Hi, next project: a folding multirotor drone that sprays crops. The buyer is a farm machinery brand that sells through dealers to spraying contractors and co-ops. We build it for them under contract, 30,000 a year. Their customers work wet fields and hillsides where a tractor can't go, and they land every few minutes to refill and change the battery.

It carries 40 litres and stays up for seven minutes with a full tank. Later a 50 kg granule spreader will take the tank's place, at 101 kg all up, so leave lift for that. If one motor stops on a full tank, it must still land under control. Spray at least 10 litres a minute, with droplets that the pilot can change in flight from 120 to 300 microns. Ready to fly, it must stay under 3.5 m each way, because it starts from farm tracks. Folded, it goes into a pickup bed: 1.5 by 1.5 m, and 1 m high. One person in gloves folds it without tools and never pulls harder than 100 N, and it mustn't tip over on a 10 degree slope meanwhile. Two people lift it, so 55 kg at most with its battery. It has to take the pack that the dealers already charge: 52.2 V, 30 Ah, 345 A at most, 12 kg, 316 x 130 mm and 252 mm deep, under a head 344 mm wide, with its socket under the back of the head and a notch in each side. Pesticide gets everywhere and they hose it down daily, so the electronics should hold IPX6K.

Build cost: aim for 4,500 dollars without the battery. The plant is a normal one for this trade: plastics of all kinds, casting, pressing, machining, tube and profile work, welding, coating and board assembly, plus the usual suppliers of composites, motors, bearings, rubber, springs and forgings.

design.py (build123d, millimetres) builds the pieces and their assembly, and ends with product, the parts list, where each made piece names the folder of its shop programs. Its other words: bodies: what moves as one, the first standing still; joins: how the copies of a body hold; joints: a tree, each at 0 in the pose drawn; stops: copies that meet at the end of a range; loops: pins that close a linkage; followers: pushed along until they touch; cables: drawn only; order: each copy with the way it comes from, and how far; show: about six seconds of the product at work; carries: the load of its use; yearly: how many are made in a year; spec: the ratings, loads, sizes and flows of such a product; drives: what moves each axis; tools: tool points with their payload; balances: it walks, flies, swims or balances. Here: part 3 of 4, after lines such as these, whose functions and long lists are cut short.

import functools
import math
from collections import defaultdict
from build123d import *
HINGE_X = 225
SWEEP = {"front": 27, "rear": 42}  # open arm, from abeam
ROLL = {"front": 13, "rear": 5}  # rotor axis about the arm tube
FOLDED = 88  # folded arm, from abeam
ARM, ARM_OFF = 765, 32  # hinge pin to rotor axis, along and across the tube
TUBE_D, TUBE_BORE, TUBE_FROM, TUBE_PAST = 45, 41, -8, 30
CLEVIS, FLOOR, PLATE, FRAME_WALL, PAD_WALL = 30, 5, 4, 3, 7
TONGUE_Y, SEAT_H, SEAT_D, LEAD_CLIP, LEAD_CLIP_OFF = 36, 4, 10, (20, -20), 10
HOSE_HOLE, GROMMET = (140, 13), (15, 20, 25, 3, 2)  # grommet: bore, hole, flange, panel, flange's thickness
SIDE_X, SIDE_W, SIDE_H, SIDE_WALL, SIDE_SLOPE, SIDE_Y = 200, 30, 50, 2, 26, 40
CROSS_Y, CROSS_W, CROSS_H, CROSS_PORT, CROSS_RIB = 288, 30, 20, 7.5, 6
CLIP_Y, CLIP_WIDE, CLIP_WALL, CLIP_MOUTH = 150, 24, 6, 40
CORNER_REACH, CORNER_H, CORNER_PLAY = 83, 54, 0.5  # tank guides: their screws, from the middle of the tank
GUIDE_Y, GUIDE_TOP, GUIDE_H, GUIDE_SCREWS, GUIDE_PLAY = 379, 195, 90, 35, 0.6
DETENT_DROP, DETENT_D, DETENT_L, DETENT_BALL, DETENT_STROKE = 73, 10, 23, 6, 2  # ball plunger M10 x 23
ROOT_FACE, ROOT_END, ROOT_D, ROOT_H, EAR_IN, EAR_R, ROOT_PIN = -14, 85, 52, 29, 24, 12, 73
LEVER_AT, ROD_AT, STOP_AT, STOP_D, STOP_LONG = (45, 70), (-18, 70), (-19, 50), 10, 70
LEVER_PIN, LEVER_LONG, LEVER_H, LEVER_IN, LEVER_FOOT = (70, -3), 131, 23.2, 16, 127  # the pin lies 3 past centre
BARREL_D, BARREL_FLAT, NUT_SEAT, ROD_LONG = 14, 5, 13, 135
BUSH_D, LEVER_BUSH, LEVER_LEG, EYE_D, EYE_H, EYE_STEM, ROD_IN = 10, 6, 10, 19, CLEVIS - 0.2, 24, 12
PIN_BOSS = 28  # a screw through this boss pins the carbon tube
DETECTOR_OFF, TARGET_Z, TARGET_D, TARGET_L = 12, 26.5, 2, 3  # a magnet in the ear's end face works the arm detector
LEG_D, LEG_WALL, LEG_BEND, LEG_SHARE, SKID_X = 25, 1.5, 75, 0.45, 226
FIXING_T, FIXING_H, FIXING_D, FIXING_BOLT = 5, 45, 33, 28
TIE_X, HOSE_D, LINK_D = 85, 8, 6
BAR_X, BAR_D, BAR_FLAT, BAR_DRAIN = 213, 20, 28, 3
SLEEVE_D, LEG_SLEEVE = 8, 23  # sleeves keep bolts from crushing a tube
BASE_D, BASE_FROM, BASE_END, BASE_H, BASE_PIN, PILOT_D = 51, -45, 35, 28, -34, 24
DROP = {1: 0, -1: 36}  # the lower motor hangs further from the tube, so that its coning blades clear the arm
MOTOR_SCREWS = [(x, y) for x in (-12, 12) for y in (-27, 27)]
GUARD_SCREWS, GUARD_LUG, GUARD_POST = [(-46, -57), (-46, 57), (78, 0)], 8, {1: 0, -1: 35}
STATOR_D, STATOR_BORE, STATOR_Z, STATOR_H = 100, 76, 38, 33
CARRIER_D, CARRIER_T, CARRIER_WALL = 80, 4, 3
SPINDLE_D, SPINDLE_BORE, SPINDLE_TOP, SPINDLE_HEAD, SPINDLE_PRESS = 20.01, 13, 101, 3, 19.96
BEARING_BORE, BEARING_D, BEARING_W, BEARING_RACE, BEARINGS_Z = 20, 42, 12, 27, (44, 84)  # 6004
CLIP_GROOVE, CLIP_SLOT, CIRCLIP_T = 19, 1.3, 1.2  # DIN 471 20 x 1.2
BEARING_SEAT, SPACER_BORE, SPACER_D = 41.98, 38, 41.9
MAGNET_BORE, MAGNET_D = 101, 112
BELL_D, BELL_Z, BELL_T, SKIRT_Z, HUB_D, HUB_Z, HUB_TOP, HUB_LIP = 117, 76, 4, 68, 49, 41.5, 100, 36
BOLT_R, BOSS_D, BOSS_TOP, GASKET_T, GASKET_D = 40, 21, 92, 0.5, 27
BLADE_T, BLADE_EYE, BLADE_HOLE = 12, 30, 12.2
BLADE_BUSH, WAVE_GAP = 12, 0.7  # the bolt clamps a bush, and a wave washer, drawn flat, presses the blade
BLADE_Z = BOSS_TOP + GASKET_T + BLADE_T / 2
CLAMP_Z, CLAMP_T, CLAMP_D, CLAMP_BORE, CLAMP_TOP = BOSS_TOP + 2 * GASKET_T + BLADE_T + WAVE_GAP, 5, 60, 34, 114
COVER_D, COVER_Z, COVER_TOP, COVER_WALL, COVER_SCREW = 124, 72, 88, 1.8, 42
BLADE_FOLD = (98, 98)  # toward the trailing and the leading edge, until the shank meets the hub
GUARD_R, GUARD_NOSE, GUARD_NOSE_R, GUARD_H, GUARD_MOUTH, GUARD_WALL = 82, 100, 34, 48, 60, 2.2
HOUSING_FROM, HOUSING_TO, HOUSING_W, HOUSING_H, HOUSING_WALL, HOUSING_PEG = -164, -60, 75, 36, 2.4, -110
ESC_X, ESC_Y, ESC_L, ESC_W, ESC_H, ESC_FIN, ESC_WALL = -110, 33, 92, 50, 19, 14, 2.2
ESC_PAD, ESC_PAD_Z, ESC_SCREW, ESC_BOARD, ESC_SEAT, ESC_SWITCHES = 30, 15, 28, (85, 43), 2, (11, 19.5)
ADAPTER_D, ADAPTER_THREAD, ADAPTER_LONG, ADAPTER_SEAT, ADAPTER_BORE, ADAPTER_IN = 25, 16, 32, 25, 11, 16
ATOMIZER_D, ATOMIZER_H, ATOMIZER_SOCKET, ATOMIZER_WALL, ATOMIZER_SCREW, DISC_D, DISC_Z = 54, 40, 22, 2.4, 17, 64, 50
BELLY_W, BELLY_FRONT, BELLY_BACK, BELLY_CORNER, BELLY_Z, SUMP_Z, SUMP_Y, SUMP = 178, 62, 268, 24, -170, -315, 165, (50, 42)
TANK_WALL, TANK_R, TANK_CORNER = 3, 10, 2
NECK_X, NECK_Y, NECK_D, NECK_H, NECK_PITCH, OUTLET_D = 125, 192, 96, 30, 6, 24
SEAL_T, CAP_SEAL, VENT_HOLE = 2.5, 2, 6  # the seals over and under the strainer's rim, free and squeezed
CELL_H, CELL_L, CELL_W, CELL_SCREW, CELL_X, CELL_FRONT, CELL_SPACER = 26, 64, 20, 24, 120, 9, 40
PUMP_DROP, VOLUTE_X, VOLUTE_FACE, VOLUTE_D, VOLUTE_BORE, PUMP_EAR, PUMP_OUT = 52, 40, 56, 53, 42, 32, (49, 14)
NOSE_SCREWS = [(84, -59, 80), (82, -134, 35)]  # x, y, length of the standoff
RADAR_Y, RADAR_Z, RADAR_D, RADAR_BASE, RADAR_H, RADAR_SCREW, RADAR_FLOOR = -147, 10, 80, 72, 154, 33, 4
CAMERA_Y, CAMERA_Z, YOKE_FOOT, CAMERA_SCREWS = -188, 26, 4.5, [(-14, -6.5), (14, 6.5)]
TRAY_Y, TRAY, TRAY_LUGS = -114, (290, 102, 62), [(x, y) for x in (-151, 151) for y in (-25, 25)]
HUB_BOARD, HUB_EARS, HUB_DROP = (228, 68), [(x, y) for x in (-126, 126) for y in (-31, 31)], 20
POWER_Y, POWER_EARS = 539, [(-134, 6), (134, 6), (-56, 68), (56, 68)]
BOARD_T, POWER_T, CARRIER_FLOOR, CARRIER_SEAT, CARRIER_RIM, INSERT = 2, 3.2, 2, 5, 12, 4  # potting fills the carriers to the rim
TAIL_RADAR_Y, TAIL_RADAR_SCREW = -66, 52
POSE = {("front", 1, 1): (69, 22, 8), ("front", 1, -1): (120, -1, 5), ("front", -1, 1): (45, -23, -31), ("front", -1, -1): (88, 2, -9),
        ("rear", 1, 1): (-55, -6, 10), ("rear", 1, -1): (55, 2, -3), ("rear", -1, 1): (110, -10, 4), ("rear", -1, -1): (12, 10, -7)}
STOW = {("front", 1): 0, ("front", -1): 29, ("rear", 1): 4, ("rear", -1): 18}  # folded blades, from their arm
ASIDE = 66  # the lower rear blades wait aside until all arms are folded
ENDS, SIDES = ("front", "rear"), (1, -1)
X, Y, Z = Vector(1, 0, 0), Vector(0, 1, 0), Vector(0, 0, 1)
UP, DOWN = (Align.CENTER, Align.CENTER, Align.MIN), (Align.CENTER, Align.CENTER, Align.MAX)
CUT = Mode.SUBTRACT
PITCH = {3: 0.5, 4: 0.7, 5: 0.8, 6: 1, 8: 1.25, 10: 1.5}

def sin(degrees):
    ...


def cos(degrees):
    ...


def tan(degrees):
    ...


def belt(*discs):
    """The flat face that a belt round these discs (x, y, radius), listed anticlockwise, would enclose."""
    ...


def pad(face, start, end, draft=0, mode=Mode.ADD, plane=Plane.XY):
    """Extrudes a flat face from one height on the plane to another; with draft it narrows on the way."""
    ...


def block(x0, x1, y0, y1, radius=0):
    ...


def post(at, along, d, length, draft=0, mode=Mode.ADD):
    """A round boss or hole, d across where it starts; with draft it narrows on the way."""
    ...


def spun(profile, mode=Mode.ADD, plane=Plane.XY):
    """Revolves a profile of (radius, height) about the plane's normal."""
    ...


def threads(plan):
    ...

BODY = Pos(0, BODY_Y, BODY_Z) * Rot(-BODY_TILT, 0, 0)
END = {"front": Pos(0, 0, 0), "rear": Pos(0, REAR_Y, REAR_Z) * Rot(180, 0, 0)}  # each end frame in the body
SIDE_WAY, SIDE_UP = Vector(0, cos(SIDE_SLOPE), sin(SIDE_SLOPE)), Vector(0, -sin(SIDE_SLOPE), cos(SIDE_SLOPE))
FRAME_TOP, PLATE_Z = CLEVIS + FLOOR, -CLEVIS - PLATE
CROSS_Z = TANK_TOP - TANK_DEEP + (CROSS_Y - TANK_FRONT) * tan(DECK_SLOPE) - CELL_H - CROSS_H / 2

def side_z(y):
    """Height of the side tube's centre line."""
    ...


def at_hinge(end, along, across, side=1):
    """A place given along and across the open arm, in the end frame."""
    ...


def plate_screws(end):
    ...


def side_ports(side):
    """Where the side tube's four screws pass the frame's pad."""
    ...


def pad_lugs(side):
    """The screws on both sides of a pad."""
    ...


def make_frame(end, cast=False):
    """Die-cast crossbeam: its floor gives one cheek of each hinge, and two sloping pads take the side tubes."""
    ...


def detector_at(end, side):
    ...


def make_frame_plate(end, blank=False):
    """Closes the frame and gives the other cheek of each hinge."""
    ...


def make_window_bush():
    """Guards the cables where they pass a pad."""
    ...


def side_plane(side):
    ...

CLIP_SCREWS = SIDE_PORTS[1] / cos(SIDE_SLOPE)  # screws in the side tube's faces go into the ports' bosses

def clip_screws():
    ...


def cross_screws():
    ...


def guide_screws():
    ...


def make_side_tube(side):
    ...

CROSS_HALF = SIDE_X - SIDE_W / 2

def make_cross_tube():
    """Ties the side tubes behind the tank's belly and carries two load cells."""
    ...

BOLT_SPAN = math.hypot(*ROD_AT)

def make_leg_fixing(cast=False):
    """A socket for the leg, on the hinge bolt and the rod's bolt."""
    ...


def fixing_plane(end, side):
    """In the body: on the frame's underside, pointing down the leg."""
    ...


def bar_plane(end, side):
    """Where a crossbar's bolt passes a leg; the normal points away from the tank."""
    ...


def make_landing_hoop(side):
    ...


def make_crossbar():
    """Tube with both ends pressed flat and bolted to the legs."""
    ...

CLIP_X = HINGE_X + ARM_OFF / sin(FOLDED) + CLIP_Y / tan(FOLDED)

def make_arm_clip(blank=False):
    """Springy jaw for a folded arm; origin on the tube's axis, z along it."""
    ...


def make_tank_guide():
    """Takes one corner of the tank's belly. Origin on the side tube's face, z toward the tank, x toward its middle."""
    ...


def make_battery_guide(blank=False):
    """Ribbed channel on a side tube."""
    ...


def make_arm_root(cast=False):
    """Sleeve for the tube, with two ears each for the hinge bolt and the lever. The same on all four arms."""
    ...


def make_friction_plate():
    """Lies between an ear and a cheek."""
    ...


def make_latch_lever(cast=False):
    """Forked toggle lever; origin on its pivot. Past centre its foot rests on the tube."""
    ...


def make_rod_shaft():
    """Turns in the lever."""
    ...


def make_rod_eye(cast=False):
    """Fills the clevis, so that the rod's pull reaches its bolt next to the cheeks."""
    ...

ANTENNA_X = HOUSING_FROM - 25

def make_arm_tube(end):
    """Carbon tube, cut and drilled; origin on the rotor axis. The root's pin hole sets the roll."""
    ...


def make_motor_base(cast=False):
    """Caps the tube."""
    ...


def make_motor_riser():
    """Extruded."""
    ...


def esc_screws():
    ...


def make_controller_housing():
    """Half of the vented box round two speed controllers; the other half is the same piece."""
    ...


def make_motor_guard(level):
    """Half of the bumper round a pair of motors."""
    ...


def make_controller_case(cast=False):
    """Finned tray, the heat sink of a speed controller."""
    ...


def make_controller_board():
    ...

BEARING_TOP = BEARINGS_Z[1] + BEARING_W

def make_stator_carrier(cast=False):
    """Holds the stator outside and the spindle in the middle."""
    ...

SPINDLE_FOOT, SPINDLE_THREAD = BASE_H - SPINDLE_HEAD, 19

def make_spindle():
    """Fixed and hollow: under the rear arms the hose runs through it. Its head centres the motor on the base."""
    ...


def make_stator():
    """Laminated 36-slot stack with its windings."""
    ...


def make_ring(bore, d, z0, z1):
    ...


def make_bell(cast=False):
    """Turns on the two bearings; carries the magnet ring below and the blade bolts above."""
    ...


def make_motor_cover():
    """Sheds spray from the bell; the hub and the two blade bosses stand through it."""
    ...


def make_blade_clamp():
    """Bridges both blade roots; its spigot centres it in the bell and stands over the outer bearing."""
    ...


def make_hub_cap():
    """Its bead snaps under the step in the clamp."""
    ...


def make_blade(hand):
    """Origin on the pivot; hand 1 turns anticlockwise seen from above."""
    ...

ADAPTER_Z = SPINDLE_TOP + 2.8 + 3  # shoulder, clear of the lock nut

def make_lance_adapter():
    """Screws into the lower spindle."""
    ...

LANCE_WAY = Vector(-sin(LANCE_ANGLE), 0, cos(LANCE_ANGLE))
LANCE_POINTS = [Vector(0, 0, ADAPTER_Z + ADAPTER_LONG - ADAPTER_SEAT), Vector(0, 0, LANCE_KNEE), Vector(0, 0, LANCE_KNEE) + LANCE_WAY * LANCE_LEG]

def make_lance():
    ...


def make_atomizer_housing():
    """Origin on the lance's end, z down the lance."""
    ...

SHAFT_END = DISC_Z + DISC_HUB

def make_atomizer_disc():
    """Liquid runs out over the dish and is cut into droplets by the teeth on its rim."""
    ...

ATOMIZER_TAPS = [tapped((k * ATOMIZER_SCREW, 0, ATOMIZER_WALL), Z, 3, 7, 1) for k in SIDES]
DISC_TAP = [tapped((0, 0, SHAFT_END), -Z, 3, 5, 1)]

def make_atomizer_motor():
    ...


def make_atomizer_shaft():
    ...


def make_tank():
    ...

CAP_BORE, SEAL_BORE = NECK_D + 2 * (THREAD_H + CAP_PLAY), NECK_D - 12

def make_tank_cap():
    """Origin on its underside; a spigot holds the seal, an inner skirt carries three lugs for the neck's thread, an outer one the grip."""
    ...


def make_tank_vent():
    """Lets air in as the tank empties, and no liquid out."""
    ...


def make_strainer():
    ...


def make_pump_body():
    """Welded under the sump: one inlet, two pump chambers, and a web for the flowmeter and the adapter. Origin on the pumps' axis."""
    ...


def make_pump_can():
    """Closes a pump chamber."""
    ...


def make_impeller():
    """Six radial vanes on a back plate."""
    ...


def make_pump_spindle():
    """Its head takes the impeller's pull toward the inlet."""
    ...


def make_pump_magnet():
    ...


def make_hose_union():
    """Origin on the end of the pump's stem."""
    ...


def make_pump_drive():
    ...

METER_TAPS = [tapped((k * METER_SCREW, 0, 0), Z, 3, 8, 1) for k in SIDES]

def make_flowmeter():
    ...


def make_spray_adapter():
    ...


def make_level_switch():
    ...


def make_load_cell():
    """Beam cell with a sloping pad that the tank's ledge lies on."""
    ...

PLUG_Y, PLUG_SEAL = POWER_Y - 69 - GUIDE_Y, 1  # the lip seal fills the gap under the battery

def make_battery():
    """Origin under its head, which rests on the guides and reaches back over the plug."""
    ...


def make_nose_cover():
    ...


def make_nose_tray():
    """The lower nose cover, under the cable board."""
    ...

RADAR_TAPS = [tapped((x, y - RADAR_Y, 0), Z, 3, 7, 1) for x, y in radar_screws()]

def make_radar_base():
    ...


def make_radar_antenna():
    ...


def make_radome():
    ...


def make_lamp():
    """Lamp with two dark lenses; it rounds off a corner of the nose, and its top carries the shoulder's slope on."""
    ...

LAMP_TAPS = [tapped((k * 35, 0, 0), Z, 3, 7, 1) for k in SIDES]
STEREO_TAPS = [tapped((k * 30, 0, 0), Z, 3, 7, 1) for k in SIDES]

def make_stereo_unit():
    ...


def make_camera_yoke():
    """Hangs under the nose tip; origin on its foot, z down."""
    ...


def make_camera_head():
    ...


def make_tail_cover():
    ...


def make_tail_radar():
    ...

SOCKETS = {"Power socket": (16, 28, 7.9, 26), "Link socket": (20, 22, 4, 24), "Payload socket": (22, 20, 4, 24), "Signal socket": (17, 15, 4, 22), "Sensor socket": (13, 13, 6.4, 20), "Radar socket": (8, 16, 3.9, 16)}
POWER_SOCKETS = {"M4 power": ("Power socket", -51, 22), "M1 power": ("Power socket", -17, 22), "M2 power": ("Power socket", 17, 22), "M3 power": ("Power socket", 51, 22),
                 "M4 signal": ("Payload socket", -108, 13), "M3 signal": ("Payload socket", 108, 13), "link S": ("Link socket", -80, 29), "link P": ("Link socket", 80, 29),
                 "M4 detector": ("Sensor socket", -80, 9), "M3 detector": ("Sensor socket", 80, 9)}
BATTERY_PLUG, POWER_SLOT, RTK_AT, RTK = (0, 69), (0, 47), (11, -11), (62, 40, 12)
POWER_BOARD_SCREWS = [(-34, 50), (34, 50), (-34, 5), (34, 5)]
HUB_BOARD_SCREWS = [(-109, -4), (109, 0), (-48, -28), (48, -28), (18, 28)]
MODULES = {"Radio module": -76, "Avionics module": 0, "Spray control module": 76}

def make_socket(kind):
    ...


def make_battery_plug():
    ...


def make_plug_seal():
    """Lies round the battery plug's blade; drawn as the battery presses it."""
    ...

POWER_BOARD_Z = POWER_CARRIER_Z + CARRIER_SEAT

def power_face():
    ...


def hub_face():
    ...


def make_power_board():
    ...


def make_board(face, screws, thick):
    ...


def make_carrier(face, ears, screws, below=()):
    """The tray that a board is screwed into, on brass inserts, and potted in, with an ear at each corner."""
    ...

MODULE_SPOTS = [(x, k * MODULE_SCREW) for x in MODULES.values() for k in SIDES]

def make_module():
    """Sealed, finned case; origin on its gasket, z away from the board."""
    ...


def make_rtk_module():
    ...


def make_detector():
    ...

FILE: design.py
def make_link_antenna():
    """Lies under a front arm; origin on the tube's axis."""
    with BuildPart() as antenna:
        pad(block(-12, 12, -9, 9, 3), -TUBE_D / 2 + 3, -TUBE_D / 2 - 14)
        post((-20, 0, 0), X, TUBE_D, 40, mode=CUT)
        post((-12, 0, -TUBE_D / 2 - 8), -X, 11, 90, 0.8)
    return antenna.part


# ---------------------------------------------------------------- standard parts

HEADS = {"ISO7380": {3: (5.7, 1.65, 2), 4: (7.6, 2.2, 2.5), 5: (9.5, 2.75, 3), 6: (10.5, 3.3, 4), 8: (14, 4.4, 5)}, "ISO4762": {3: (5.5, 3, 2.5), 4: (7, 4, 3), 5: (8.5, 5, 4), 6: (10, 6, 5)},
         "TAPPING": {3.5: (6.6, 2.9, 0)}}
NUTS = {"ISO7040 M5": (5, 8, 4.7, 6.2), "ISO7040 M6": (6, 10, 5.2, 7), "ISO7040 M8": (8, 13, 6.8, 9.2)}


def make_screw(name):
    standard, size = name.split()
    d, length = (float(v) for v in size.lstrip("M").split("x"))
    head, high, key = HEADS[standard][d]
    r, tip = head / 2, [(0.1 * d, -length), (d / 2, 0.8 * d - length)] if standard == "TAPPING" else [(0.38 * d, -length), (d / 2, 0.12 * d - length)]
    crown = [(r, 0.9 * high), (0.9 * r, high)] if standard == "ISO4762" else [(r, 0.15 * high), (0.9 * r, 0.4 * high), (0.41 * r, high)] if key else [(r, 0.58 * high), (0.65 * r, high)]
    with BuildPart() as screw:
        spun([(0, -length), *tip, (d / 2, 0), (r, 0), *crown, (0, high)])
        with BuildSketch(Plane.XY.offset(high)) as recess:
            if key:
                RegularPolygon(key / 2, 6, major_radius=False)
            else:
                Rectangle(0.5 * head, 0.12 * head)
                Rectangle(0.12 * head, 0.5 * head)
        extrude(recess.sketch, -0.55 * high, mode=CUT)
    return screw.part


def make_hexagon(flats, high, bore=0, collar=0, stud=0):
    """Nuts, and standoffs with a stud below and a tapped hole above."""
    with BuildPart() as piece:
        with BuildSketch() as shape:
            RegularPolygon(flats / 2, 6, major_radius=False)
        extrude(shape.sketch, high)
        if collar:
            post((0, 0, high), Z, 0.94 * flats, collar - high, 20)
        if stud:
            post((0, 0, 0), -Z, bore, stud)
        post((0, 0, max(high, collar)), -Z, bore, 10 if stud else max(high, collar), mode=CUT)
    return piece.part


def make_pin(d, length, align=UP):
    with BuildPart() as pin:
        Cylinder(d / 2, length, align=align)
        chamfer(pin.edges().filter_by(GeomType.CIRCLE), 0.1 * d)
    return pin.part


def make_o_ring():
    with BuildPart() as ring:
        Torus(VOLUTE_BORE / 2 + 1, 1)
    return ring.part


def make_grommet():
    bore, seat, flange, panel, thick = GROMMET
    with BuildPart() as grommet:
        for z in (0, -panel - thick):
            post((0, 0, z), Z, flange, thick)
        fillet(grommet.edges(), 0.4 * thick)
        post((0, 0, 0), -Z, seat, panel)
        post((0, 0, thick), -Z, bore, panel + 2 * thick, mode=CUT)
        fillet(grommet.edges().filter_by(GeomType.CIRCLE).filter_by(lambda e: abs(e.radius - bore / 2) < 0.01), 0.2 * thick)
    return grommet.part


def make_cable_tie():
    """Drawn round a crossbar and the hose beside it."""
    loop = lambda grow: belt((0, 0, BAR_D / 2 + grow), ((BAR_D + HOSE_D) / 2, 0, HOSE_D / 2 + grow))
    with BuildPart() as tie:
        pad(loop(1.3), -2.4, 2.4)
        pad(block(-4, 4, -BAR_D / 2 - 5.6, -BAR_D / 2, 1.6), -3.95, 3.95)
        pad(loop(0), -4, 4, mode=CUT)
    return tie.part


def make_cable_clip():
    """Origin on its screw."""
    r, wall = LINK_D / 2, 1.2
    with BuildPart() as clip:
        pad(block(-LEAD_CLIP_OFF, 5, -5, 5), 0, 2 * wall)
        post((-LEAD_CLIP_OFF, -5, r + wall), Y, 2 * (r + wall), 10)
        post((-LEAD_CLIP_OFF, -5, r + wall), Y, 2 * r, 10, mode=CUT)
        post((0, 0, 0), Z, 4.4, 2 * wall, mode=CUT)
    return clip.part


def make_detent_body():
    r = DETENT_BALL / 2
    lip = 0.12 * r
    with BuildPart() as body:
        Cylinder(DETENT_D / 2, DETENT_L, align=DOWN)
        chamfer(body.edges().filter_by(GeomType.CIRCLE), 0.08 * DETENT_D)
        post((0, 0, 0), -Z, 2 * math.sqrt(r * r - (r - DETENT_STROKE - lip)**2) + 0.04, lip, mode=CUT)  # rolled in, keeps the ball
        post((0, 0, -lip), -Z, DETENT_BALL + 0.1, 0.6 * DETENT_L, mode=CUT)
        with BuildSketch(Plane.XY.offset(-DETENT_L)) as recess:
            RegularPolygon(2.5, 6, major_radius=False)
        extrude(recess.sketch, 4, mode=CUT)
    return body.part


def make_detent_ball():
    with BuildPart() as ball:
        with Locations((0, 0, DETENT_STROKE - DETENT_BALL / 2)):
            Sphere(DETENT_BALL / 2)
    return ball.part


def make_circlip():
    inner, gap, lug = CLIP_GROOVE / 2, 3.6, 4
    with BuildPart() as ring:
        with BuildSketch() as flat:
            with Locations((0, 0.5)):
                Circle(inner + 2.1)
            with Locations((0, -0.6 * inner)):
                Rectangle(gap + 2 * lug, inner + lug, align=(Align.CENTER, Align.MAX))
            Circle(inner + lug, mode=Mode.INTERSECT)
            Circle(inner, mode=CUT)
            Rectangle(gap, inner + 2 * lug, align=(Align.CENTER, Align.MAX), mode=CUT)
            with Locations((-3.8, -10.9), (3.8, -10.9)):
                Circle(1, mode=CUT)
        extrude(flat.sketch, CIRCLIP_T)
    return ring.part


# ---------------------------------------------------------------- the list of pieces

SHAPES, PIECES = {}, {}
BLACK, GREY, DARK = "#1b1b1c plastic", "#aeb0a4 plastic", "#4a4b45 plastic"
COATED, ANODISED = "#202122 paint", "black anodised"
A380, NYLON = "aluminium A380", "PA6-GF30"


def made(name, build, material, finish, **more):
    SHAPES[name] = build
    PIECES[name] = {"folder": name.lower().replace(" ", "_"), "material": material, "finish": finish, **more}


def bought(name, build, sold_as, **more):
    SHAPES[name] = build
    PIECES[name] = {"bought": sold_as, **more}


def unit(name, build, sold_as, grams, finish=BLACK, material="plastic", **more):
    bought(name, build, sold_as, material=material, finish=finish, grams=grams, **more)


def thread(male, d, pitch, start, end):
    return {"male": male, "d": d, "pitch": pitch, "from": list(start), "to": list(end)}


for END_NAME in ENDS:
    made(f"{END_NAME.title()} frame", functools.partial(make_frame, END_NAME), A380, COATED)
    made(f"{END_NAME.title()} frame plate", functools.partial(make_frame_plate, END_NAME), "aluminium 6061-T6", ANODISED)
    unit(f"{END_NAME.title()} arm tube", functools.partial(make_arm_tube, END_NAME), "carbon fibre tube 45 x 41, cut and drilled", 335, "#2a2a28 plastic", "carbon fibre")
made("Left side tube", lambda: make_side_tube(1), "aluminium 6063-T6", ANODISED)
made("Right side tube", lambda: make_side_tube(-1), "aluminium 6063-T6", ANODISED)
made("Window bush", make_window_bush, "TPE", BLACK)
made("Cross tube", make_cross_tube, "aluminium 6063-T6", ANODISED)
made("Leg fixing", make_leg_fixing, A380, COATED)
made("Left landing hoop", lambda: make_landing_hoop(1), "aluminium 6061-T6", ANODISED)
made("Right landing hoop", lambda: make_landing_hoop(-1), "aluminium 6061-T6", ANODISED)
made("Crossbar", make_crossbar, "aluminium 6061-T4", ANODISED)
made("Arm clip", make_arm_clip, "TPU", BLACK)
made("Battery guide", make_battery_guide, NYLON, BLACK)
made("Tank guide", make_tank_guide, "acetal (POM)", BLACK)
made("Arm root", make_arm_root, A380, COATED)
made("Friction plate", make_friction_plate, "phosphor bronze", "bronze")
made("Latch lever", make_latch_lever, A380, COATED)
made("Rod shaft", make_rod_shaft, "alloy steel 42CrMo4", "zinc steel")
made("Rod eye", make_rod_eye, A380, COATED)
made("Motor base", make_motor_base, A380, COATED)
made("Motor riser", make_motor_riser, "aluminium 6063-T6", ANODISED)
made("Controller housing", make_controller_housing, NYLON, DARK)
made("Upper motor guard", lambda: make_motor_guard(1), "PP", BLACK)
made("Lower motor guard", lambda: make_motor_guard(-1), "PP", BLACK)
made("Controller case", make_controller_case, A380, COATED)
made("Controller board", make_controller_board, "FR4", "black")
made("Stator carrier", make_stator_carrier, A380, "aluminium")
made("Spindle", make_spindle, "steel C45", "blackened steel", threads=[thread(False, ADAPTER_THREAD, 1.5, (0, 0, SPINDLE_TOP), (0, 0, SPINDLE_TOP - SPINDLE_THREAD))])
made("Bell", make_bell, A380, COATED)
made("Bearing spacer", lambda: make_ring(SPACER_BORE, SPACER_D, BEARINGS_Z[0] + BEARING_W, BEARINGS_Z[1]), "aluminium 6061-T6", "aluminium")
made("Motor cover", make_motor_cover, NYLON, BLACK)
made("Blade clamp", make_blade_clamp, A380, COATED)
made("Hub cap", make_hub_cap, "TPE", BLACK)
made("Blade gasket", lambda: make_ring(BLADE_HOLE + 0.2, GASKET_D, 0, GASKET_T), "PET", BLACK)
made("Blade bush", lambda: make_ring(8.2, BLADE_BUSH, BOSS_TOP, CLAMP_Z), "stainless steel 303", "stainless steel")
made("Blade CCW", lambda: make_blade(1), NYLON, "#262724 plastic")
made("Blade CW", lambda: make_blade(-1), NYLON, "#262724 plastic")
made("Lance adapter", make_lance_adapter, "aluminium 6061-T6", ANODISED, threads=[thread(True, ADAPTER_THREAD, 1.5, (0, 0, SPINDLE_TOP - ADAPTER_IN), (0, 0, ADAPTER_Z - 2.5))])
made("Lance", make_lance, "aluminium 6061-T4", ANODISED)
made("Atomizer housing", make_atomizer_housing, NYLON, BLACK)
made("Atomizer disc", make_atomizer_disc, "acetal (POM)", BLACK)
made("Tank", make_tank, "HDPE", "#ecebdd plastic")
made("Tank cap", make_tank_cap, "PP", BLACK)
made("Cap seal", lambda: make_ring(SEAL_BORE - 1.8, NECK_D - 1, CAP_SEAL - SEAL_T, CAP_SEAL), "rubber EPDM", "black rubber")
made("Strainer seal", lambda: make_ring(NECK_D - 2 * TANK_WALL - 2.6, NECK_D + 1, CAP_SEAL - SEAL_T, CAP_SEAL), "rubber EPDM", "black rubber")
made("Pump body", make_pump_body, "HDPE", BLACK)
made("Pump can", make_pump_can, "PP-GF30", BLACK)
made("Pump spindle", make_pump_spindle, "stainless steel 316", "stainless steel")
made("Impeller", make_impeller, "PPS-GF40", BLACK)
made("Nose cover", make_nose_cover, "ASA", GREY)
made("Nose tray", make_nose_tray, "ASA", DARK)
made("Radome", make_radome, "ASA", GREY)
made("Tail cover", make_tail_cover, "ASA", GREY)
made("Power board", make_power_board, "FR4", "black")  # this and the cable board are potted in their carriers, up to the sockets
made("Power board carrier", lambda: make_carrier(power_face(), POWER_EARS, POWER_BOARD_SCREWS), "PA6-GF30 V0", BLACK)
made("Cable board", lambda: make_board(hub_face(), HUB_BOARD_SCREWS, BOARD_T), "FR4", "black")
made("Cable board carrier", lambda: make_carrier(hub_face(), HUB_EARS, HUB_BOARD_SCREWS, MODULE_SPOTS), "PA6-GF30 V0", BLACK)

MOTOR = "frameless brushless outrunner motor kit 100 x 33, 48 rpm/V, 52 V 4000 W"
ATOMIZER = "sealed hollow-shaft brushless motor 52 V 250 W, 12000 rpm, with its driver and drip valve"
PUMP = "brushless motor with magnetic coupling 52 V 75 W, 9500 rpm"
RADAR = "rotating phased-array radar with its motor, 12 V 15 W, IPX6K under a glued radome"
CAMERA = "tilting camera with gimbal motor, 12 V 3 W, IPX6K"
unit("Stator", make_stator, MOTOR, 760, "copper", "steel")
unit("Magnet ring", lambda: make_ring(MAGNET_BORE, MAGNET_D, STATOR_Z - 1, BELL_Z), MOTOR, 420, "blackened steel", "steel")
bought("Bearing inner ring", lambda: make_ring(BEARING_BORE, BEARING_RACE, 0, BEARING_W), "BEARING 6004", grams=24)  # type 2RS, sealed on both sides and greased for life
bought("Bearing outer ring", lambda: make_ring(BEARING_RACE, BEARING_D, 0, BEARING_W), "BEARING 6004", grams=45)  # type 2RS
unit("Circlip", make_circlip, "shaft circlip DIN 471 20 x 1.2, groove 19 x 1.3", 1.3, "blackened spring steel", "spring steel")
bought("Latch rod", lambda: make_pin(6, ROD_LONG, DOWN), f"ROD M6x{ROD_LONG}", finish="blackened steel", material="alloy steel 10.9")
bought("Rod nut", lambda: make_hexagon(10, 3, 6), "ISO4035 M6", finish="stainless steel", material="stainless steel")

for SPACER, METAL, SIZE, OUTSIDE, LONG in (("Lever bush", "stainless steel", 5, BUSH_D, LEVER_BUSH), ("Rod bush", "stainless steel", 6, BUSH_D, 2 * CLEVIS), ("Crush sleeve", "aluminium", 5, SLEEVE_D, SIDE_W - SIDE_WALL),
                                           ("Leg sleeve", "aluminium", 5, SLEEVE_D, LEG_SLEEVE), ("Cell spacer", "aluminium", 4, 12, CELL_SPACER)):
    GRAMS = math.pi / 4 * (OUTSIDE**2 - (SIZE + 0.2)**2) * LONG * (0.0027 if METAL == "aluminium" else 0.0079)
    unit(SPACER, functools.partial(make_ring, SIZE + 0.2, OUTSIDE, 0, LONG), f"{METAL} round spacer M{SIZE} x {LONG}, plain, outside {OUTSIDE}", round(GRAMS, 1), METAL, METAL)
unit("Grommet", make_grommet, "rubber grommet for a 20 mm hole, 20 x 15, 3 mm panel", 2.17, "black rubber", "rubber", flexible=True)
unit("Cable tie", make_cable_tie, "black UV-stabilised nylon tie strap 4.8 wide, 220 N", 1.45, BLACK, "PA66")
unit("Cable clip", make_cable_clip, "nylon P-clip for a 6 mm cable, M4", 1, BLACK, "PA66")
unit("Lance nut", lambda: make_hexagon(19, 2.8, ADAPTER_THREAD), "hex lock nut M16x1.5, 19 across flats, 2.8 high", 3.1, "nickel", "brass", threads=[thread(False, ADAPTER_THREAD, 1.5, (0, 0, 0), (0, 0, 2.8))])
unit("Stop pin", lambda: make_pin(STOP_D, STOP_LONG), "hardened dowel pin 10 m6 x 70, steel, ISO 8734", 43, "hardened steel", "hardened steel")
PLUNGER = "stainless ball plunger M10 x 23 with a hexagon socket, 20 to 40 N"
unit("Detent body", make_detent_body, PLUNGER, 10.8, "stainless steel", "stainless steel", threads=[thread(True, DETENT_D, 1.5, (0, 0, -DETENT_L), (0, 0, 0))])
unit("Detent ball", make_detent_ball, PLUNGER, 0.9, "stainless steel", "stainless steel 420")
unit("Hose union", make_hose_union, "push-in reducing union for 10 and 8 mm tube, acetal, FKM seals, 10 bar", 9, BLACK, "acetal (POM)")
unit("Tank vent", make_tank_vent, "duckbill vent valve for a 6 mm hole", 0.4, "black rubber", "rubber FKM")
bought("Pump seal", make_o_ring, "ORING 42x2", material="rubber FKM")
unit("Pump drive", make_pump_drive, PUMP, 290)
unit("Pump magnet", make_pump_magnet, PUMP, 25)
unit("Atomizer motor", make_atomizer_motor, ATOMIZER, 170, "aluminium", "aluminium", threads=threads(ATOMIZER_TAPS))
unit("Atomizer shaft", make_atomizer_shaft, ATOMIZER, 7, "stainless steel", "stainless steel", threads=threads(DISC_TAP))
unit("Radar base", make_radar_base, RADAR, 330, "#2c2c2a plastic", threads=threads(RADAR_TAPS))
unit("Radar antenna", make_radar_antenna, RADAR, 90, "green")
unit("Camera yoke", make_camera_yoke, CAMERA, 35)
unit("Camera head", make_camera_head, CAMERA, 30)
unit("Stereo unit", make_stereo_unit, "stereo vision sensor 12 V 3 W, IPX6K", 70, threads=threads(STEREO_TAPS))
unit("Lamp", make_lamp, "sealed LED work lamp 12 V 8 W", 75, threads=threads(LAMP_TAPS))
unit("Tail radar", make_tail_radar, "rear and downward radar sensor 12 V 4 W, IPX6K", 220)
unit("Positioning antenna", lambda: make_pin(30, 12), "GNSS RTK patch antenna", 30, "white")
unit("Link antenna", make_link_antenna, "2.4 and 5.8 GHz link antenna", 18)
unit("Arm detector", make_detector, "potted Hall switch 5 V, for either pole, on at 10 mT at most", 5)
unit("Detector magnet", lambda: make_pin(TARGET_D, TARGET_L), f"rod magnet {TARGET_D} x {TARGET_L}, NdFeB N42, nickel-plated", 0.07, "nickel", "NdFeB")
unit("Load cell", make_load_cell, "strain gauge load cell 50 kg, IPX6K", 55, "aluminium", "aluminium")
unit("Flowmeter", make_flowmeter, "two-channel electromagnetic flowmeter 12 V, 12 l/min", 160, threads=threads(METER_TAPS))
unit("Spray adapter", make_spray_adapter, "sealed driver module for two pumps, 52 V 150 W", 80)
unit("Level switch", make_level_switch, "push-in liquid level switch in a rubber grommet", 12, "black rubber", "rubber EPDM")
unit("Strainer", make_strainer, "filler basket strainer, 50 mesh", 25, "white", "PP")
unit("Battery", make_battery, "lithium flight battery 14S 52.22 V 30 Ah, 345 A, with protection board, thermistors, fuse and power switch", 12000)
unit("Battery plug", make_battery_plug, "blade battery connector 400 A", 60, "gold", "copper")
unit("Plug seal", make_plug_seal, "moulded lip seal for a 64 x 6 mm blade plug, 70 x 14 outside, free height 2, pressed to 1", 0.6, "black rubber", "rubber EPDM", flexible=True)
unit("RTK module", make_rtk_module, "RTK receiver module 5 V 2 W, IPX6K", 40)
for MODULE_NAME, WATTS in zip(MODULES, (8, 10, 4)):
    unit(MODULE_NAME, make_module, f"sealed {MODULE_NAME.lower()} 12 V {WATTS} W", 120, DARK, "aluminium")
for SOCKET in SOCKETS:
    unit(SOCKET, functools.partial(make_socket, SOCKET), f"sealed keyed {SOCKET.lower()} with its plug" + (", 2 poles 160 A" if SOCKET == "Power socket" else ""), 30 if SOCKET == "Power socket" else 8,
         "#efe6d0 plastic" if SOCKET == "Payload socket" else BLACK)
for SIZE, FLATS, LONG in ((3, 5.5, GUARD_POST[-1]), (4, 7, HUB_DROP), *((4, 7, long) for *_, long in NOSE_SCREWS)):
    unit(f"Standoff M{SIZE}x{LONG}", functools.partial(make_hexagon, FLATS, LONG, SIZE, stud=6), f"male-female hexagon standoff M{SIZE} x {LONG} + 6, {FLATS} across flats, aluminium", round(0.0023 * FLATS**2 * LONG, 1),
         "aluminium", "aluminium", threads=[thread(True, SIZE, PITCH[SIZE], (0, 0, 0), (0, 0, -6)), thread(False, SIZE, PITCH[SIZE], (0, 0, LONG), (0, 0, LONG - 10))])
for NUT, (BORE, FLATS, HIGH, COLLAR) in NUTS.items():
    bought(f"Lock nut M{BORE}", functools.partial(make_hexagon, FLATS, HIGH, BORE, COLLAR), NUT, finish="stainless steel", material="stainless steel")
bought("Insert", lambda: make_ring(3, 4, -INSERT, 0), "INSERT M3x4")
unit("Wave washer", lambda: make_ring(12.5, 22, 0, WAVE_GAP), "stainless wave spring washer 12.5 x 22 x 0.3, free height 1.9, 100 N at 0.7", 0.6, "stainless steel", "stainless spring steel", flexible=True)
BOLTS = {"Hinge bolt": "ISO7380 M8x85", "Blade bolt": "ISO7380 M8x30", "Rod bolt": "ISO4762 M6x85", "Pad screw": "ISO7380 M6x14", "Side tube screw": "ISO4762 M5x25", "Upper motor screw": "ISO4762 M5x14",
         "Lower motor screw": "ISO4762 M5x50", "Lever screw": "ISO7380 M5x16"}
SCREWS = {"Leg bolt": "ISO7380 M5x45", "Crossbar bolt": "ISO7380 M5x35", "Cross tube screw": "ISO7380 M5x45", "Front cell screw": "ISO4762 M4x55", "Pump screw": "TAPPING 3.5x16",
          **{f"Screw {size}": f"ISO7380 {size}" for size in ("M4x8", "M4x10", "M4x12", "M3x6", "M3x8", "M3x10", "M3x14")}}
for SCREW, STANDARD in {**BOLTS, **SCREWS}.items():  # screws in tapped metal go in with medium thread locker, and so do the latch rods
    bought(SCREW, functools.partial(make_screw, STANDARD), STANDARD, **({"finish": "zinc steel", "material": "alloy steel 10.9"} if SCREW in BOLTS else {"finish": "stainless steel", "material": "stainless steel"}))

# ---------------------------------------------------------------- putting it together

PLACES, BODIES = defaultdict(list), defaultdict(list, frame=[])
JOINS, JOINTS, LOOPS, STOPS, FOLLOWERS, DRIVES, ORDER = [], [], [], [], [], [], []
FLIP = Rot(180, 0, 0)


def point(place, at=(0, 0, 0)):
    return [round(v, 4) for v in (place * Pos(Vector(at))).position]


def way(place, along=Z):
    return [round(v, 6) for v in ((place * Pos(Vector(along))).position - place.position).normalized()]


def facing(at, along, x_dir=None):
    return Plane(Vector(at), x_dir=x_dir, z_dir=Vector(along)).location


def copy_of(piece, place, body="frame"):
    PLACES[piece].append(place)
    name = f"{piece}-{len(PLACES[piece])}"
    BODIES[body].append(name)
    return name


def step(steps, names, place=None, along=Z, travel=60):
    steps.append({"put": list(names), **({"from": way(place, along), "travel": travel} if steps else {})})


def put(steps, piece, place, body="frame", along=Z, travel=60, joined=None):
    """One copy, which comes in along a direction of its own axes."""
    name = copy_of(piece, place, body)
    step(steps, [name], place, along, travel)
    if joined:
        JOINS.append([name, *joined])
    return name


def put_all(steps, piece, places, body="frame", along=Z, travel=60, joined=None):
    """Copies that come in side by side."""
    names = [copy_of(piece, place, body) for place in places]
    step(steps, names, places[0], along, travel)
    JOINS.extend([name, *joined] for name in names if joined)
    return names


def screw_in(steps, piece, place, seats, along=Z, body="frame", travel=60):
    return put_all(steps, piece, [place * facing(seat, along) for seat in seats], body, travel=travel)


def put_group(steps, name, own, place, along=Z, travel=100):
    steps.append({"group": name, "steps": own})
    steps.append({"put": ["@" + name], "from": way(place, along), "travel": travel})


def hinge(name, on, place, along=Z, at=(0, 0, 0), **more):
    JOINTS.append({"name": name, "type": "hinge", "on": on, "moves": name, "at": point(place, at), "axis": way(place, along), **more})


def drive(joint, by, rated, peak, rpm):
    DRIVES.append({"joint": joint, "by": by, "rated": rated, "peak": peak, "speed": 6 * rpm})


def arm_name(end, side):
    return f"{end} {'left' if side > 0 else 'right'}"


def root_place(end, side):
    """On the hinge pin: x along the open arm, y toward the latch."""
    along = Vector(side * cos(SWEEP[end]), -sin(SWEEP[end]), 0)
    return BODY * END[end] * facing((side * HINGE_X, 0, 0), -Z * side, along)


def upward(end, side):
    """1 where the root's z points up."""
    return -side if end == "front" else side


def pod_place(end, side):
    return root_place(end, side) * facing((ARM, ARM_OFF, 0), (0, sin(ROLL[end]), upward(end, side) * cos(ROLL[end])), X)


def half_place(end, side, level):
    return pod_place(end, side) * (Pos() if level > 0 else FLIP)


def motor_place(end, side, level):
    return half_place(end, side, level) * Pos(0, 0, DROP[level])


def rotor_name(end, side, level):
    return f"{arm_name(end, side)} {'upper' if level > 0 else 'lower'} rotor"


def hand_of(end, side, level):
    """1: anticlockwise from above. Diagonal pairs turn alike, and a pair's two rotors against each other."""
    return upward(end, side) * level


def detector_place(end, side):
    return BODY * END[end] * facing((*detector_at(end, side), -CLEVIS), Z, (side * cos(SWEEP[end]), -sin(SWEEP[end]), 0))


def guide_place(side):
    return BODY * facing((side * CROSS_HALF, GUIDE_Y, GUIDE_TOP), -X * side, -Y * side)


def build_frame():
    put(ORDER, "Left side tube", BODY * side_plane(1).location)
    put(ORDER, "Cross tube", BODY * facing((0, CROSS_Y, CROSS_Z), X, Y), along=-Z)
    put(ORDER, "Right side tube", BODY * side_plane(-1).location, along=X)
    for side in SIDES:
        screw_in(ORDER, "Crush sleeve", BODY, [(side * (CROSS_HALF + SIDE_WALL), y, z) for y, z in cross_screws()], X * side)
        screw_in(ORDER, "Cross tube screw", BODY, [(side * (SIDE_X + SIDE_W / 2), y, z) for y, z in cross_screws()], X * side)
    for end in ENDS:
        place = BODY * END[end]
        frame = put(ORDER, f"{end.title()} frame", place, along=-SIDE_WAY)
        screw_in(ORDER, "Side tube screw", place, [p - SIDE_WAY * PAD_WALL for side in SIDES for p in side_ports(side)], -SIDE_WAY, travel=30)
        put_all(ORDER, "Window bush", [place * facing(Vector(side * SIDE_X, SIDE_Y, side_z(SIDE_Y)) - SIDE_WAY * PAD_WALL, SIDE_WAY) for side in SIDES], along=-Z, travel=20, joined=(frame, "snap"))
        if end == "rear":
            put_all(ORDER, "Grommet", [place * Pos(side * HOSE_HOLE[0], -HOSE_HOLE[1], CLEVIS + GROMMET[3]) for side in SIDES], travel=20, joined=(frame, "snap"))
            build_power_board()
            put(ORDER, "Tail radar", place * Pos(0, TAIL_RADAR_Y, FRAME_TOP))
            screw_in(ORDER, "Screw M4x10", place, [(side * TAIL_RADAR_SCREW, TAIL_RADAR_Y, FRAME_TOP + 4) for side in SIDES])
        own = []
        put(own, f"{end.title()} frame plate", place)
        for side in SIDES:
            spot = detector_place(end, side)
            put(own, "Arm detector", spot)
            screw_in(own, "Screw M3x6", spot, [(0, 0, 3)])
        put_group(ORDER, f"{end} plate", own, place, -Z)
        screw_in(ORDER, "Screw M4x10", place, [(x, y, PLATE_Z) for x, y in plate_screws(end)], -Z)
        screw_in(ORDER, "Pad screw", place, [(x, y, PLATE_Z) for side in SIDES for x, y in pad_lugs(side)], -Z)
        foot = PLATE_Z if end == "front" else FRAME_TOP - STOP_LONG  # flush with the face that the leg fixing lies on
        put_all(ORDER, "Stop pin", [place * Pos(*at_hinge(end, *STOP_AT, side), foot) for side in SIDES], travel=80, joined=(frame, "press"))
    for side in SIDES:
        put(ORDER, "Battery guide", guide_place(side))
        screw_in(ORDER, "Screw M4x8", BODY, [(side * (CROSS_HALF - 3), y, z) for y, z in guide_screws()], -X * side)
        for k in SIDES:
            y = SUMP_Y + k * CORNER_REACH
            corner = BODY * facing((side * CROSS_HALF, y, side_z(y)), -X * side, -Y * k)
            put(ORDER, "Tank guide", corner)
            screw_in(ORDER, "Screw M4x8", corner, [(0, i * CLIP_SCREWS, 3) for i in SIDES])
        cell = BODY * Pos(side * CELL_X, CROSS_Y, CROSS_Z + CROSS_H / 2)
        put(ORDER, "Load cell", cell)
        screw_in(ORDER, "Screw M4x12", cell, [(k * CELL_SCREW, 0, 6) for k in SIDES])


def clip_place(end, side):
    return BODY * END[end] * facing((side * CLIP_X, CLIP_Y, 0), -Y * side, X * side)


POWER = BODY * Pos(0, POWER_Y, POWER_BOARD_Z) * Rot(0, 0, 180)
HUB = BODY * Pos(0, TRAY_Y, PLATE_Z - HUB_DROP - 3 + CARRIER_SEAT)


def build_board(name, place, thick, sockets, extra, screw, screws, below=()):
    own = []
    carrier = put(own, f"{name} carrier", place * Pos(0, 0, -CARRIER_SEAT))
    put_all(own, "Insert", [place * Pos(x, y, 0) for x, y in screws], joined=(carrier, "press"))  # set in hot
    if below:
        put_all(own, "Insert", [place * Pos(x, y, -CARRIER_SEAT) * FLIP for x, y in below], joined=(carrier, "press"))
    filled = []
    board = put(filled, name, place)
    plugs = [copy_of(kind, place * Pos(x, y, thick)) for kind, x, y in [*sockets.values(), extra]]
    step(filled, plugs, place)
    JOINS.extend([plug, board, "solder"] for plug in plugs)
    put_group(own, name.lower(), filled, place)
    screw_in(own, screw, place, [(x, y, thick) for x, y in screws])
    JOINS.append([board, carrier, "glue"])  # potted to the rim, with a bead of silicone on the dams and bosses
    return own


def build_power_board():
    own = build_board("Power board", POWER, POWER_T, POWER_SOCKETS, ("Battery plug", *BATTERY_PLUG), "Screw M3x8", POWER_BOARD_SCREWS)
    put(own, "Plug seal", BODY * Pos(0, GUIDE_Y + PLUG_Y, GUIDE_TOP - PLUG_SEAL), travel=30, joined=("Battery plug-1", "glue"))
    put_group(ORDER, "power unit", own, POWER)
    screw_in(ORDER, "Screw M4x10", POWER, [(x, y, 3 - CARRIER_SEAT) for x, y in POWER_EARS])


def build_motor(steps, end, side, level, arm):
    place, own = motor_place(end, side, level), []
    carrier = put(own, "Stator carrier", place, arm)
    spindle = put(own, "Spindle", place, arm, -Z, 100, (carrier, "press"))
    stator = put(own, "Stator", place, arm, joined=(carrier, "glue"))
    if level < 0:
        put(steps, "Motor riser", place * Pos(0, 0, BASE_H - DROP[level] / 2), arm)
    put_group(steps, rotor_name(end, side, level) + " stator", own, place)
    screw_in(steps, "Upper motor screw" if level > 0 else "Lower motor screw", place, [(x, y, BASE_H + CARRIER_T) for x, y in MOTOR_SCREWS], body=arm, travel=125)
    return spindle, stator


def rotor_place(end, side, level):
    return motor_place(end, side, level) * Rot(0, 0, level * POSE[end, side, level][0])


def build_rotor(steps, end, side, level, arm, spindle, stator):
    place, name, own = rotor_place(end, side, level), rotor_name(end, side, level), []
    bell = put(own, "Bell", place, name)
    first, second = ([copy_of("Bearing outer ring", place * Pos(0, 0, z), name), copy_of("Bearing inner ring", place * Pos(0, 0, z), arm)] for z in BEARINGS_Z)
    for outer, inner in (first, second):
        JOINS.extend([[outer, bell, "press"], [inner, spindle, "press"]])
    step(own, first, place, travel=70)
    put(own, "Bearing spacer", place, name)
    magnets = put(own, "Magnet ring", place, name, -Z, joined=(bell, "glue"))
    put_group(steps, name, own, place)  # pressed on by the first bearing's inner ring, through the open hub
    step(steps, second, place, travel=70)  # pressed by both rings at once, while the bell is held by its blade bosses
    put(steps, "Circlip", place * Pos(0, 0, BEARING_TOP), arm, joined=(spindle, "snap"))
    put(steps, "Motor cover", place, name)
    screw_in(steps, "Screw M3x6", place, [(0, k * COVER_SCREW, BELL_Z + BELL_T + COVER_WALL) for k in SIDES], body=name)
    hinge(name, arm, pod_place(end, side), Z * hand_of(end, side, level))
    drive(name, [stator, magnets], 19, 23, 2000)


def build_blades(end, side, level):
    place, name, hand = rotor_place(end, side, level), rotor_name(end, side, level), hand_of(end, side, level)
    put_all(ORDER, "Blade bush", [place * Pos(k * BOLT_R, 0, 0) for k in SIDES], name)
    gaskets = put_all(ORDER, "Blade gasket", [place * Pos(k * BOLT_R, 0, BOSS_TOP) for k in SIDES], name)
    for n, fold in enumerate(POSE[end, side, level][1:]):
        spot = place * Rot(0, 0, 180 * n) * Pos(BOLT_R, 0, BLADE_Z) * (Pos() if level > 0 else FLIP) * Rot(0, 0, fold)
        body = f"{name} blade {n + 1}"
        blade = put(ORDER, "Blade CCW" if hand > 0 else "Blade CW", spot, body, Z * level)
        ahead, behind = BLADE_FOLD if hand > 0 else BLADE_FOLD[::-1]
        hinge(body, name, spot, range=[-behind - fold, ahead - fold], holds_by=[gaskets[n], blade])
    put_all(ORDER, "Blade gasket", [place * Pos(k * BOLT_R, 0, CLAMP_Z - WAVE_GAP - GASKET_T) for k in SIDES], name)
    put_all(ORDER, "Wave washer", [place * Pos(k * BOLT_R, 0, CLAMP_Z - WAVE_GAP) for k in SIDES], name)
    clamp = put(ORDER, "Blade clamp", place, name)
    screw_in(ORDER, "Blade bolt", place, [(k * BOLT_R, 0, CLAMP_Z + CLAMP_T) for k in SIDES], body=name)
    if end == "front" or level > 0:
        put(ORDER, "Hub cap", place, name, joined=(clamp, "snap"))


def lance_end(side):
    return motor_place("rear", side, -1) * facing(LANCE_POINTS[-1], LANCE_WAY, Y)


def build_lance_adapter(side):
    """Goes in before the blade clamp, which then covers its lock nut."""
    arm, place, own = arm_name("rear", side) + " arm", motor_place("rear", side, -1), []
    adapter = put(own, "Lance adapter", place, arm)
    put(own, "Lance nut", place * Pos(0, 0, SPINDLE_TOP), arm, -Z)
    put_group(ORDER, arm_name("rear", side) + " atomizer adapter", own, place)
    return adapter


def build_lance(side, adapter):
    arm, place, tip, spray = arm_name("rear", side) + " arm", motor_place("rear", side, -1), lance_end(side), []
    name = arm_name("rear", side) + " atomizer"
    lance = put(ORDER, "Lance", place, arm, joined=(adapter, "glue"))
    housing = put(spray, "Atomizer housing", tip, arm)
    motor = [copy_of("Atomizer motor", tip, arm), copy_of("Atomizer shaft", tip, name)]
    step(spray, motor, tip, travel=70)
    screw_in(spray, "Screw M3x8", tip, [(k * ATOMIZER_SCREW, 0, 0) for k in SIDES], -Z, arm)
    put(spray, "Atomizer disc", tip, name)
    screw_in(spray, "Screw M3x6", tip, [(0, 0, SHAFT_END + 2)], body=name)
    put_group(ORDER, name, spray, tip)
    JOINS.append([housing, lance, "glue"])  # both ends of the lance are bonded, and it comes off at its adapter
    hinge(name, arm, tip)
    drive(name, motor, 0.16, 0.2, 12000)


def controller_place(end, side, level):
    return half_place(end, side, level) * facing((ESC_X, ESC_Y, 0), Y, X)


def lever_travel(end):
    """How far the lever turns while the arm folds, from the four links' lengths."""
    pivot, pin = Vector(LEVER_AT), Vector(LEVER_PIN)
    rod, eye = (pivot + pin - Vector(ROD_AT)).length, Vector(ROD_AT).rotate(Axis.Z, FOLDED + SWEEP[end])
    span = eye - pivot
    corner = math.degrees(math.acos((span.length**2 + pin.length**2 - rod**2) / (2 * span.length * pin.length)))
    return math.degrees(math.atan2(span.Y, span.X)) % 360 - corner - math.degrees(math.atan2(pin.Y, pin.X))


def stowed(end, side, aside=0):
    """Both blades of each rotor laid back along the arm, a little away from the body; the lower pair may wait aside."""
    values = {}
    for level in SIDES:
        aim = 180 - STOW[end, level] * upward(end, side)
        name, (angle, *folds) = rotor_name(end, side, level), POSE[end, side, level]
        turn = (aim - angle) % 180 - 90
        values[name] = (turn - (level < 0) * aside * upward(end, side)) * hand_of(end, side, level)
        for n, fold in enumerate(folds):
            values[f"{name} blade {n + 1}"] = (aim - angle - turn - 180 * n + 180) % 360 - 180 - fold
    return values


def build_arm(end, side):
    name, root, pod, up, steps = arm_name(end, side), root_place(end, side), pod_place(end, side), upward(end, side), []
    arm, lever, rod = name + " arm", name + " latch", name + " rod"
    tube = put(steps, f"{end.title()} arm tube", pod, arm)
    socket = put(steps, "Arm root", root, arm, -X, 110, (tube, "glue"))
    put(steps, "Detector magnet", root * facing((ROOT_FACE, DETECTOR_OFF, side * TARGET_Z), X), arm, -Z, 20, (socket, "glue"))
    screw_in(steps, "Screw M4x8", root, [(ROOT_PIN, ARM_OFF, PIN_BOSS)], body=arm)
    put(steps, "Motor base", pod, arm, X, 90, (tube, "glue"))
    screw_in(steps, "Screw M4x8", pod, [(BASE_PIN, 0, -PIN_BOSS)], -Z, arm)
    motors = {level: build_motor(steps, end, side, level, arm) for level in SIDES}
    put(steps, "Controller housing", pod * FLIP, arm)
    for level in SIDES:
        place, own = controller_place(end, side, level), []
        case = put(own, "Controller case", place, arm)
        put(own, "Controller board", place * Pos(0, 0, ESC_SEAT), arm, -Z, joined=(case, "glue"))  # potted, over a gap filler
        put_group(steps, rotor_name(end, side, level) + " controller", own, pod)
    put(steps, "Controller housing", pod, arm)
    for level in SIDES:
        place = half_place(end, side, level)
        screw_in(steps, "Screw M3x6", place, [(x, y, ESC_PAD + HOUSING_WALL) for x, y in esc_screws()], body=arm)
        if level < 0:
            screw_in(steps, f"Standoff M3x{GUARD_POST[level]}", place, [(x, y, GUARD_LUG) for x, y in GUARD_SCREWS], body=arm)
        put(steps, "Upper motor guard" if level > 0 else "Lower motor guard", place, arm, travel=150)
        screw_in(steps, "Screw M3x8", place, [(x, y, GUARD_LUG + GUARD_POST[level] + GUARD_WALL) for x, y in GUARD_SCREWS], body=arm)
    if end == "front":
        put(steps, "Link antenna", pod * Pos(ANTENNA_X, 0, 0), arm, -Z, joined=(tube, "glue"))
    pivot = root * Pos(*LEVER_AT, 0)
    pin = Vector(LEVER_AT) + Vector(LEVER_PIN) - Vector(ROD_AT)
    eye, latch = root * facing((*ROD_AT, 0), Z, pin), []
    handle = put(latch, "Latch lever", pivot, lever)
    put(latch, "Rod shaft", eye * Pos(pin.length, 0, 0), rod)
    on_rod, own = lambda x: eye * facing((x, 0, 0), X, Z), []
    put(own, "Rod eye", eye, rod)
    put(own, "Latch rod", on_rod(EYE_STEM - ROD_IN + ROD_LONG), rod)
    put(own, "Rod nut", on_rod(pin.length - BARREL_FLAT - 3), rod)
    put_group(latch, rod, own, eye, -X, 160)
    put(latch, "Lock nut M6", on_rod(pin.length + BARREL_FLAT), rod)
    latch[-1] = {"put": latch[-1]["put"], "path": [[15 * v for v in way(eye, X)], [30 * v for v in way(eye, -Y)]]}
    put_group(steps, lever, latch, root, Y)
    for k in SIDES:
        screw_in(steps, "Lever bush", pivot, [(0, 0, k * LEVER_H)], Z * k, lever)
        screw_in(steps, "Lever screw", pivot, [(0, 0, k * (LEVER_H + LEVER_BUSH))], Z * k, lever)
    put(steps, "Rod bush", eye * Pos(0, 0, -CLEVIS), travel=80)
    plates = [put(steps, "Friction plate", root * Pos(0, 0, z), along=Z * k) for k, z in ((1, ROOT_H), (-1, -CLEVIS))]
    put_group(ORDER, arm, steps, root, X)
    top = FRAME_TOP if end == "front" else -PLATE_Z
    screw_in(ORDER, "Hinge bolt", root, [(0, 0, up * top)], Z * up, travel=100)
    screw_in(ORDER, "Rod bolt", root, [(*ROD_AT, up * top)], Z * up, travel=100)
    fixing = BODY * fixing_plane(end, side).location
    put(ORDER, "Leg fixing", fixing)
    for nut, share in (("Lock nut M8", -LEG_SHARE), ("Lock nut M6", 1 - LEG_SHARE)):
        put(ORDER, nut, fixing * Pos(share * BOLT_SPAN, 0, FIXING_T))
    after = {**stowed("front", side), **stowed("rear", side, ASIDE)}
    if end == "rear":
        after[arm_name("front", side) + " latch"] = lever_travel("front")
    hinge(arm, "frame", root, -Z, range=[-0.04, FOLDED + SWEEP[end] + 0.04], holds_by=[plates[0], socket], after=after)
    hinge(lever, arm, pivot, range=[0, lever_travel(end)], holds_by=[handle, tube], after=after)  # the rod's preload, past centre, presses it onto the tube
    hinge(rod, "frame", eye)
    LOOPS.append({"between": [rod, lever], "at": point(pivot, LEVER_PIN), "axis": way(root)})
    STOPS.extend([{"joint": lever, "at": 0, "between": [handle, tube]}, {"joint": lever, "at": lever_travel(end), "between": [socket, f"{end.title()} frame-1"]}])
    clip = clip_place(end, side)
    put(ORDER, "Arm clip", clip, along=X)
    screw_in(ORDER, "Screw M4x12", BODY * END[end], [(side * (SIDE_X + SIDE_W / 2 + CLIP_WALL), y, z) for y, z in clip_screws()], X * side)
    for level in SIDES:
        build_rotor(ORDER, end, side, level, arm, *motors[level])


def bar_place(end):
    middle = bar_plane(end, 1)
    return BODY * facing(Vector(0, middle.origin.Y, middle.origin.Z) + middle.z_dir * (LEG_D / 2 + LEG_WALL), middle.z_dir, X)


def build_landing_gear():
    for side in SIDES:
        put(ORDER, "Left landing hoop" if side > 0 else "Right landing hoop", BODY, along=-Z)
        for end in ENDS:
            fixing, out = BODY * fixing_plane(end, side).location, side * math.copysign(1, fixing_plane(end, side).y_dir.X)
            screw_in(ORDER, "Leg bolt", fixing, [(0, out * LEG_SEAT, FIXING_BOLT)], Y * out)
            put(ORDER, "Lock nut M5", fixing * facing((0, -out * LEG_SEAT, FIXING_BOLT), -Y * out), travel=20)
    for end in ENDS:
        bar = bar_place(end)
        crossbar = put(ORDER, "Crossbar", bar)
        screw_in(ORDER, "Crossbar bolt", bar, [(side * BAR_X, 0, LEG_WALL) for side in SIDES])
        seat = -LEG_WALL - LEG_D / 2 + math.sqrt((LEG_D / 2 - LEG_WALL)**2 - (SLEEVE_D / 2)**2)  # the sleeve's rim meets the leg's far wall
        screw_in(ORDER, "Leg sleeve", bar, [(side * BAR_X, 0, seat) for side in SIDES], -Z, travel=45)
        screw_in(ORDER, "Lock nut M5", bar, [(side * BAR_X, 0, seat - LEG_SLEEVE) for side in SIDES], -Z, travel=30)
        for side in SIDES if end == "rear" else ():
            put(ORDER, "Cable tie", bar * facing((side * TIE_X, 0, 0), X, -Z), joined=(crossbar, "tie"))
            ORDER[-1] = {"put": ORDER[-1]["put"], "in_place": "tied"}


LEG_SEAT = FIXING_D / 2 + 1.5 - (FIXING_BOLT - 4.7) * tan(0.9)
RADAR_PLACE = BODY * Pos(0, RADAR_Y, RADAR_Z)
CAMERA_PLACE = BODY * Pos(0, CAMERA_Y, PLATE_Z) * FLIP
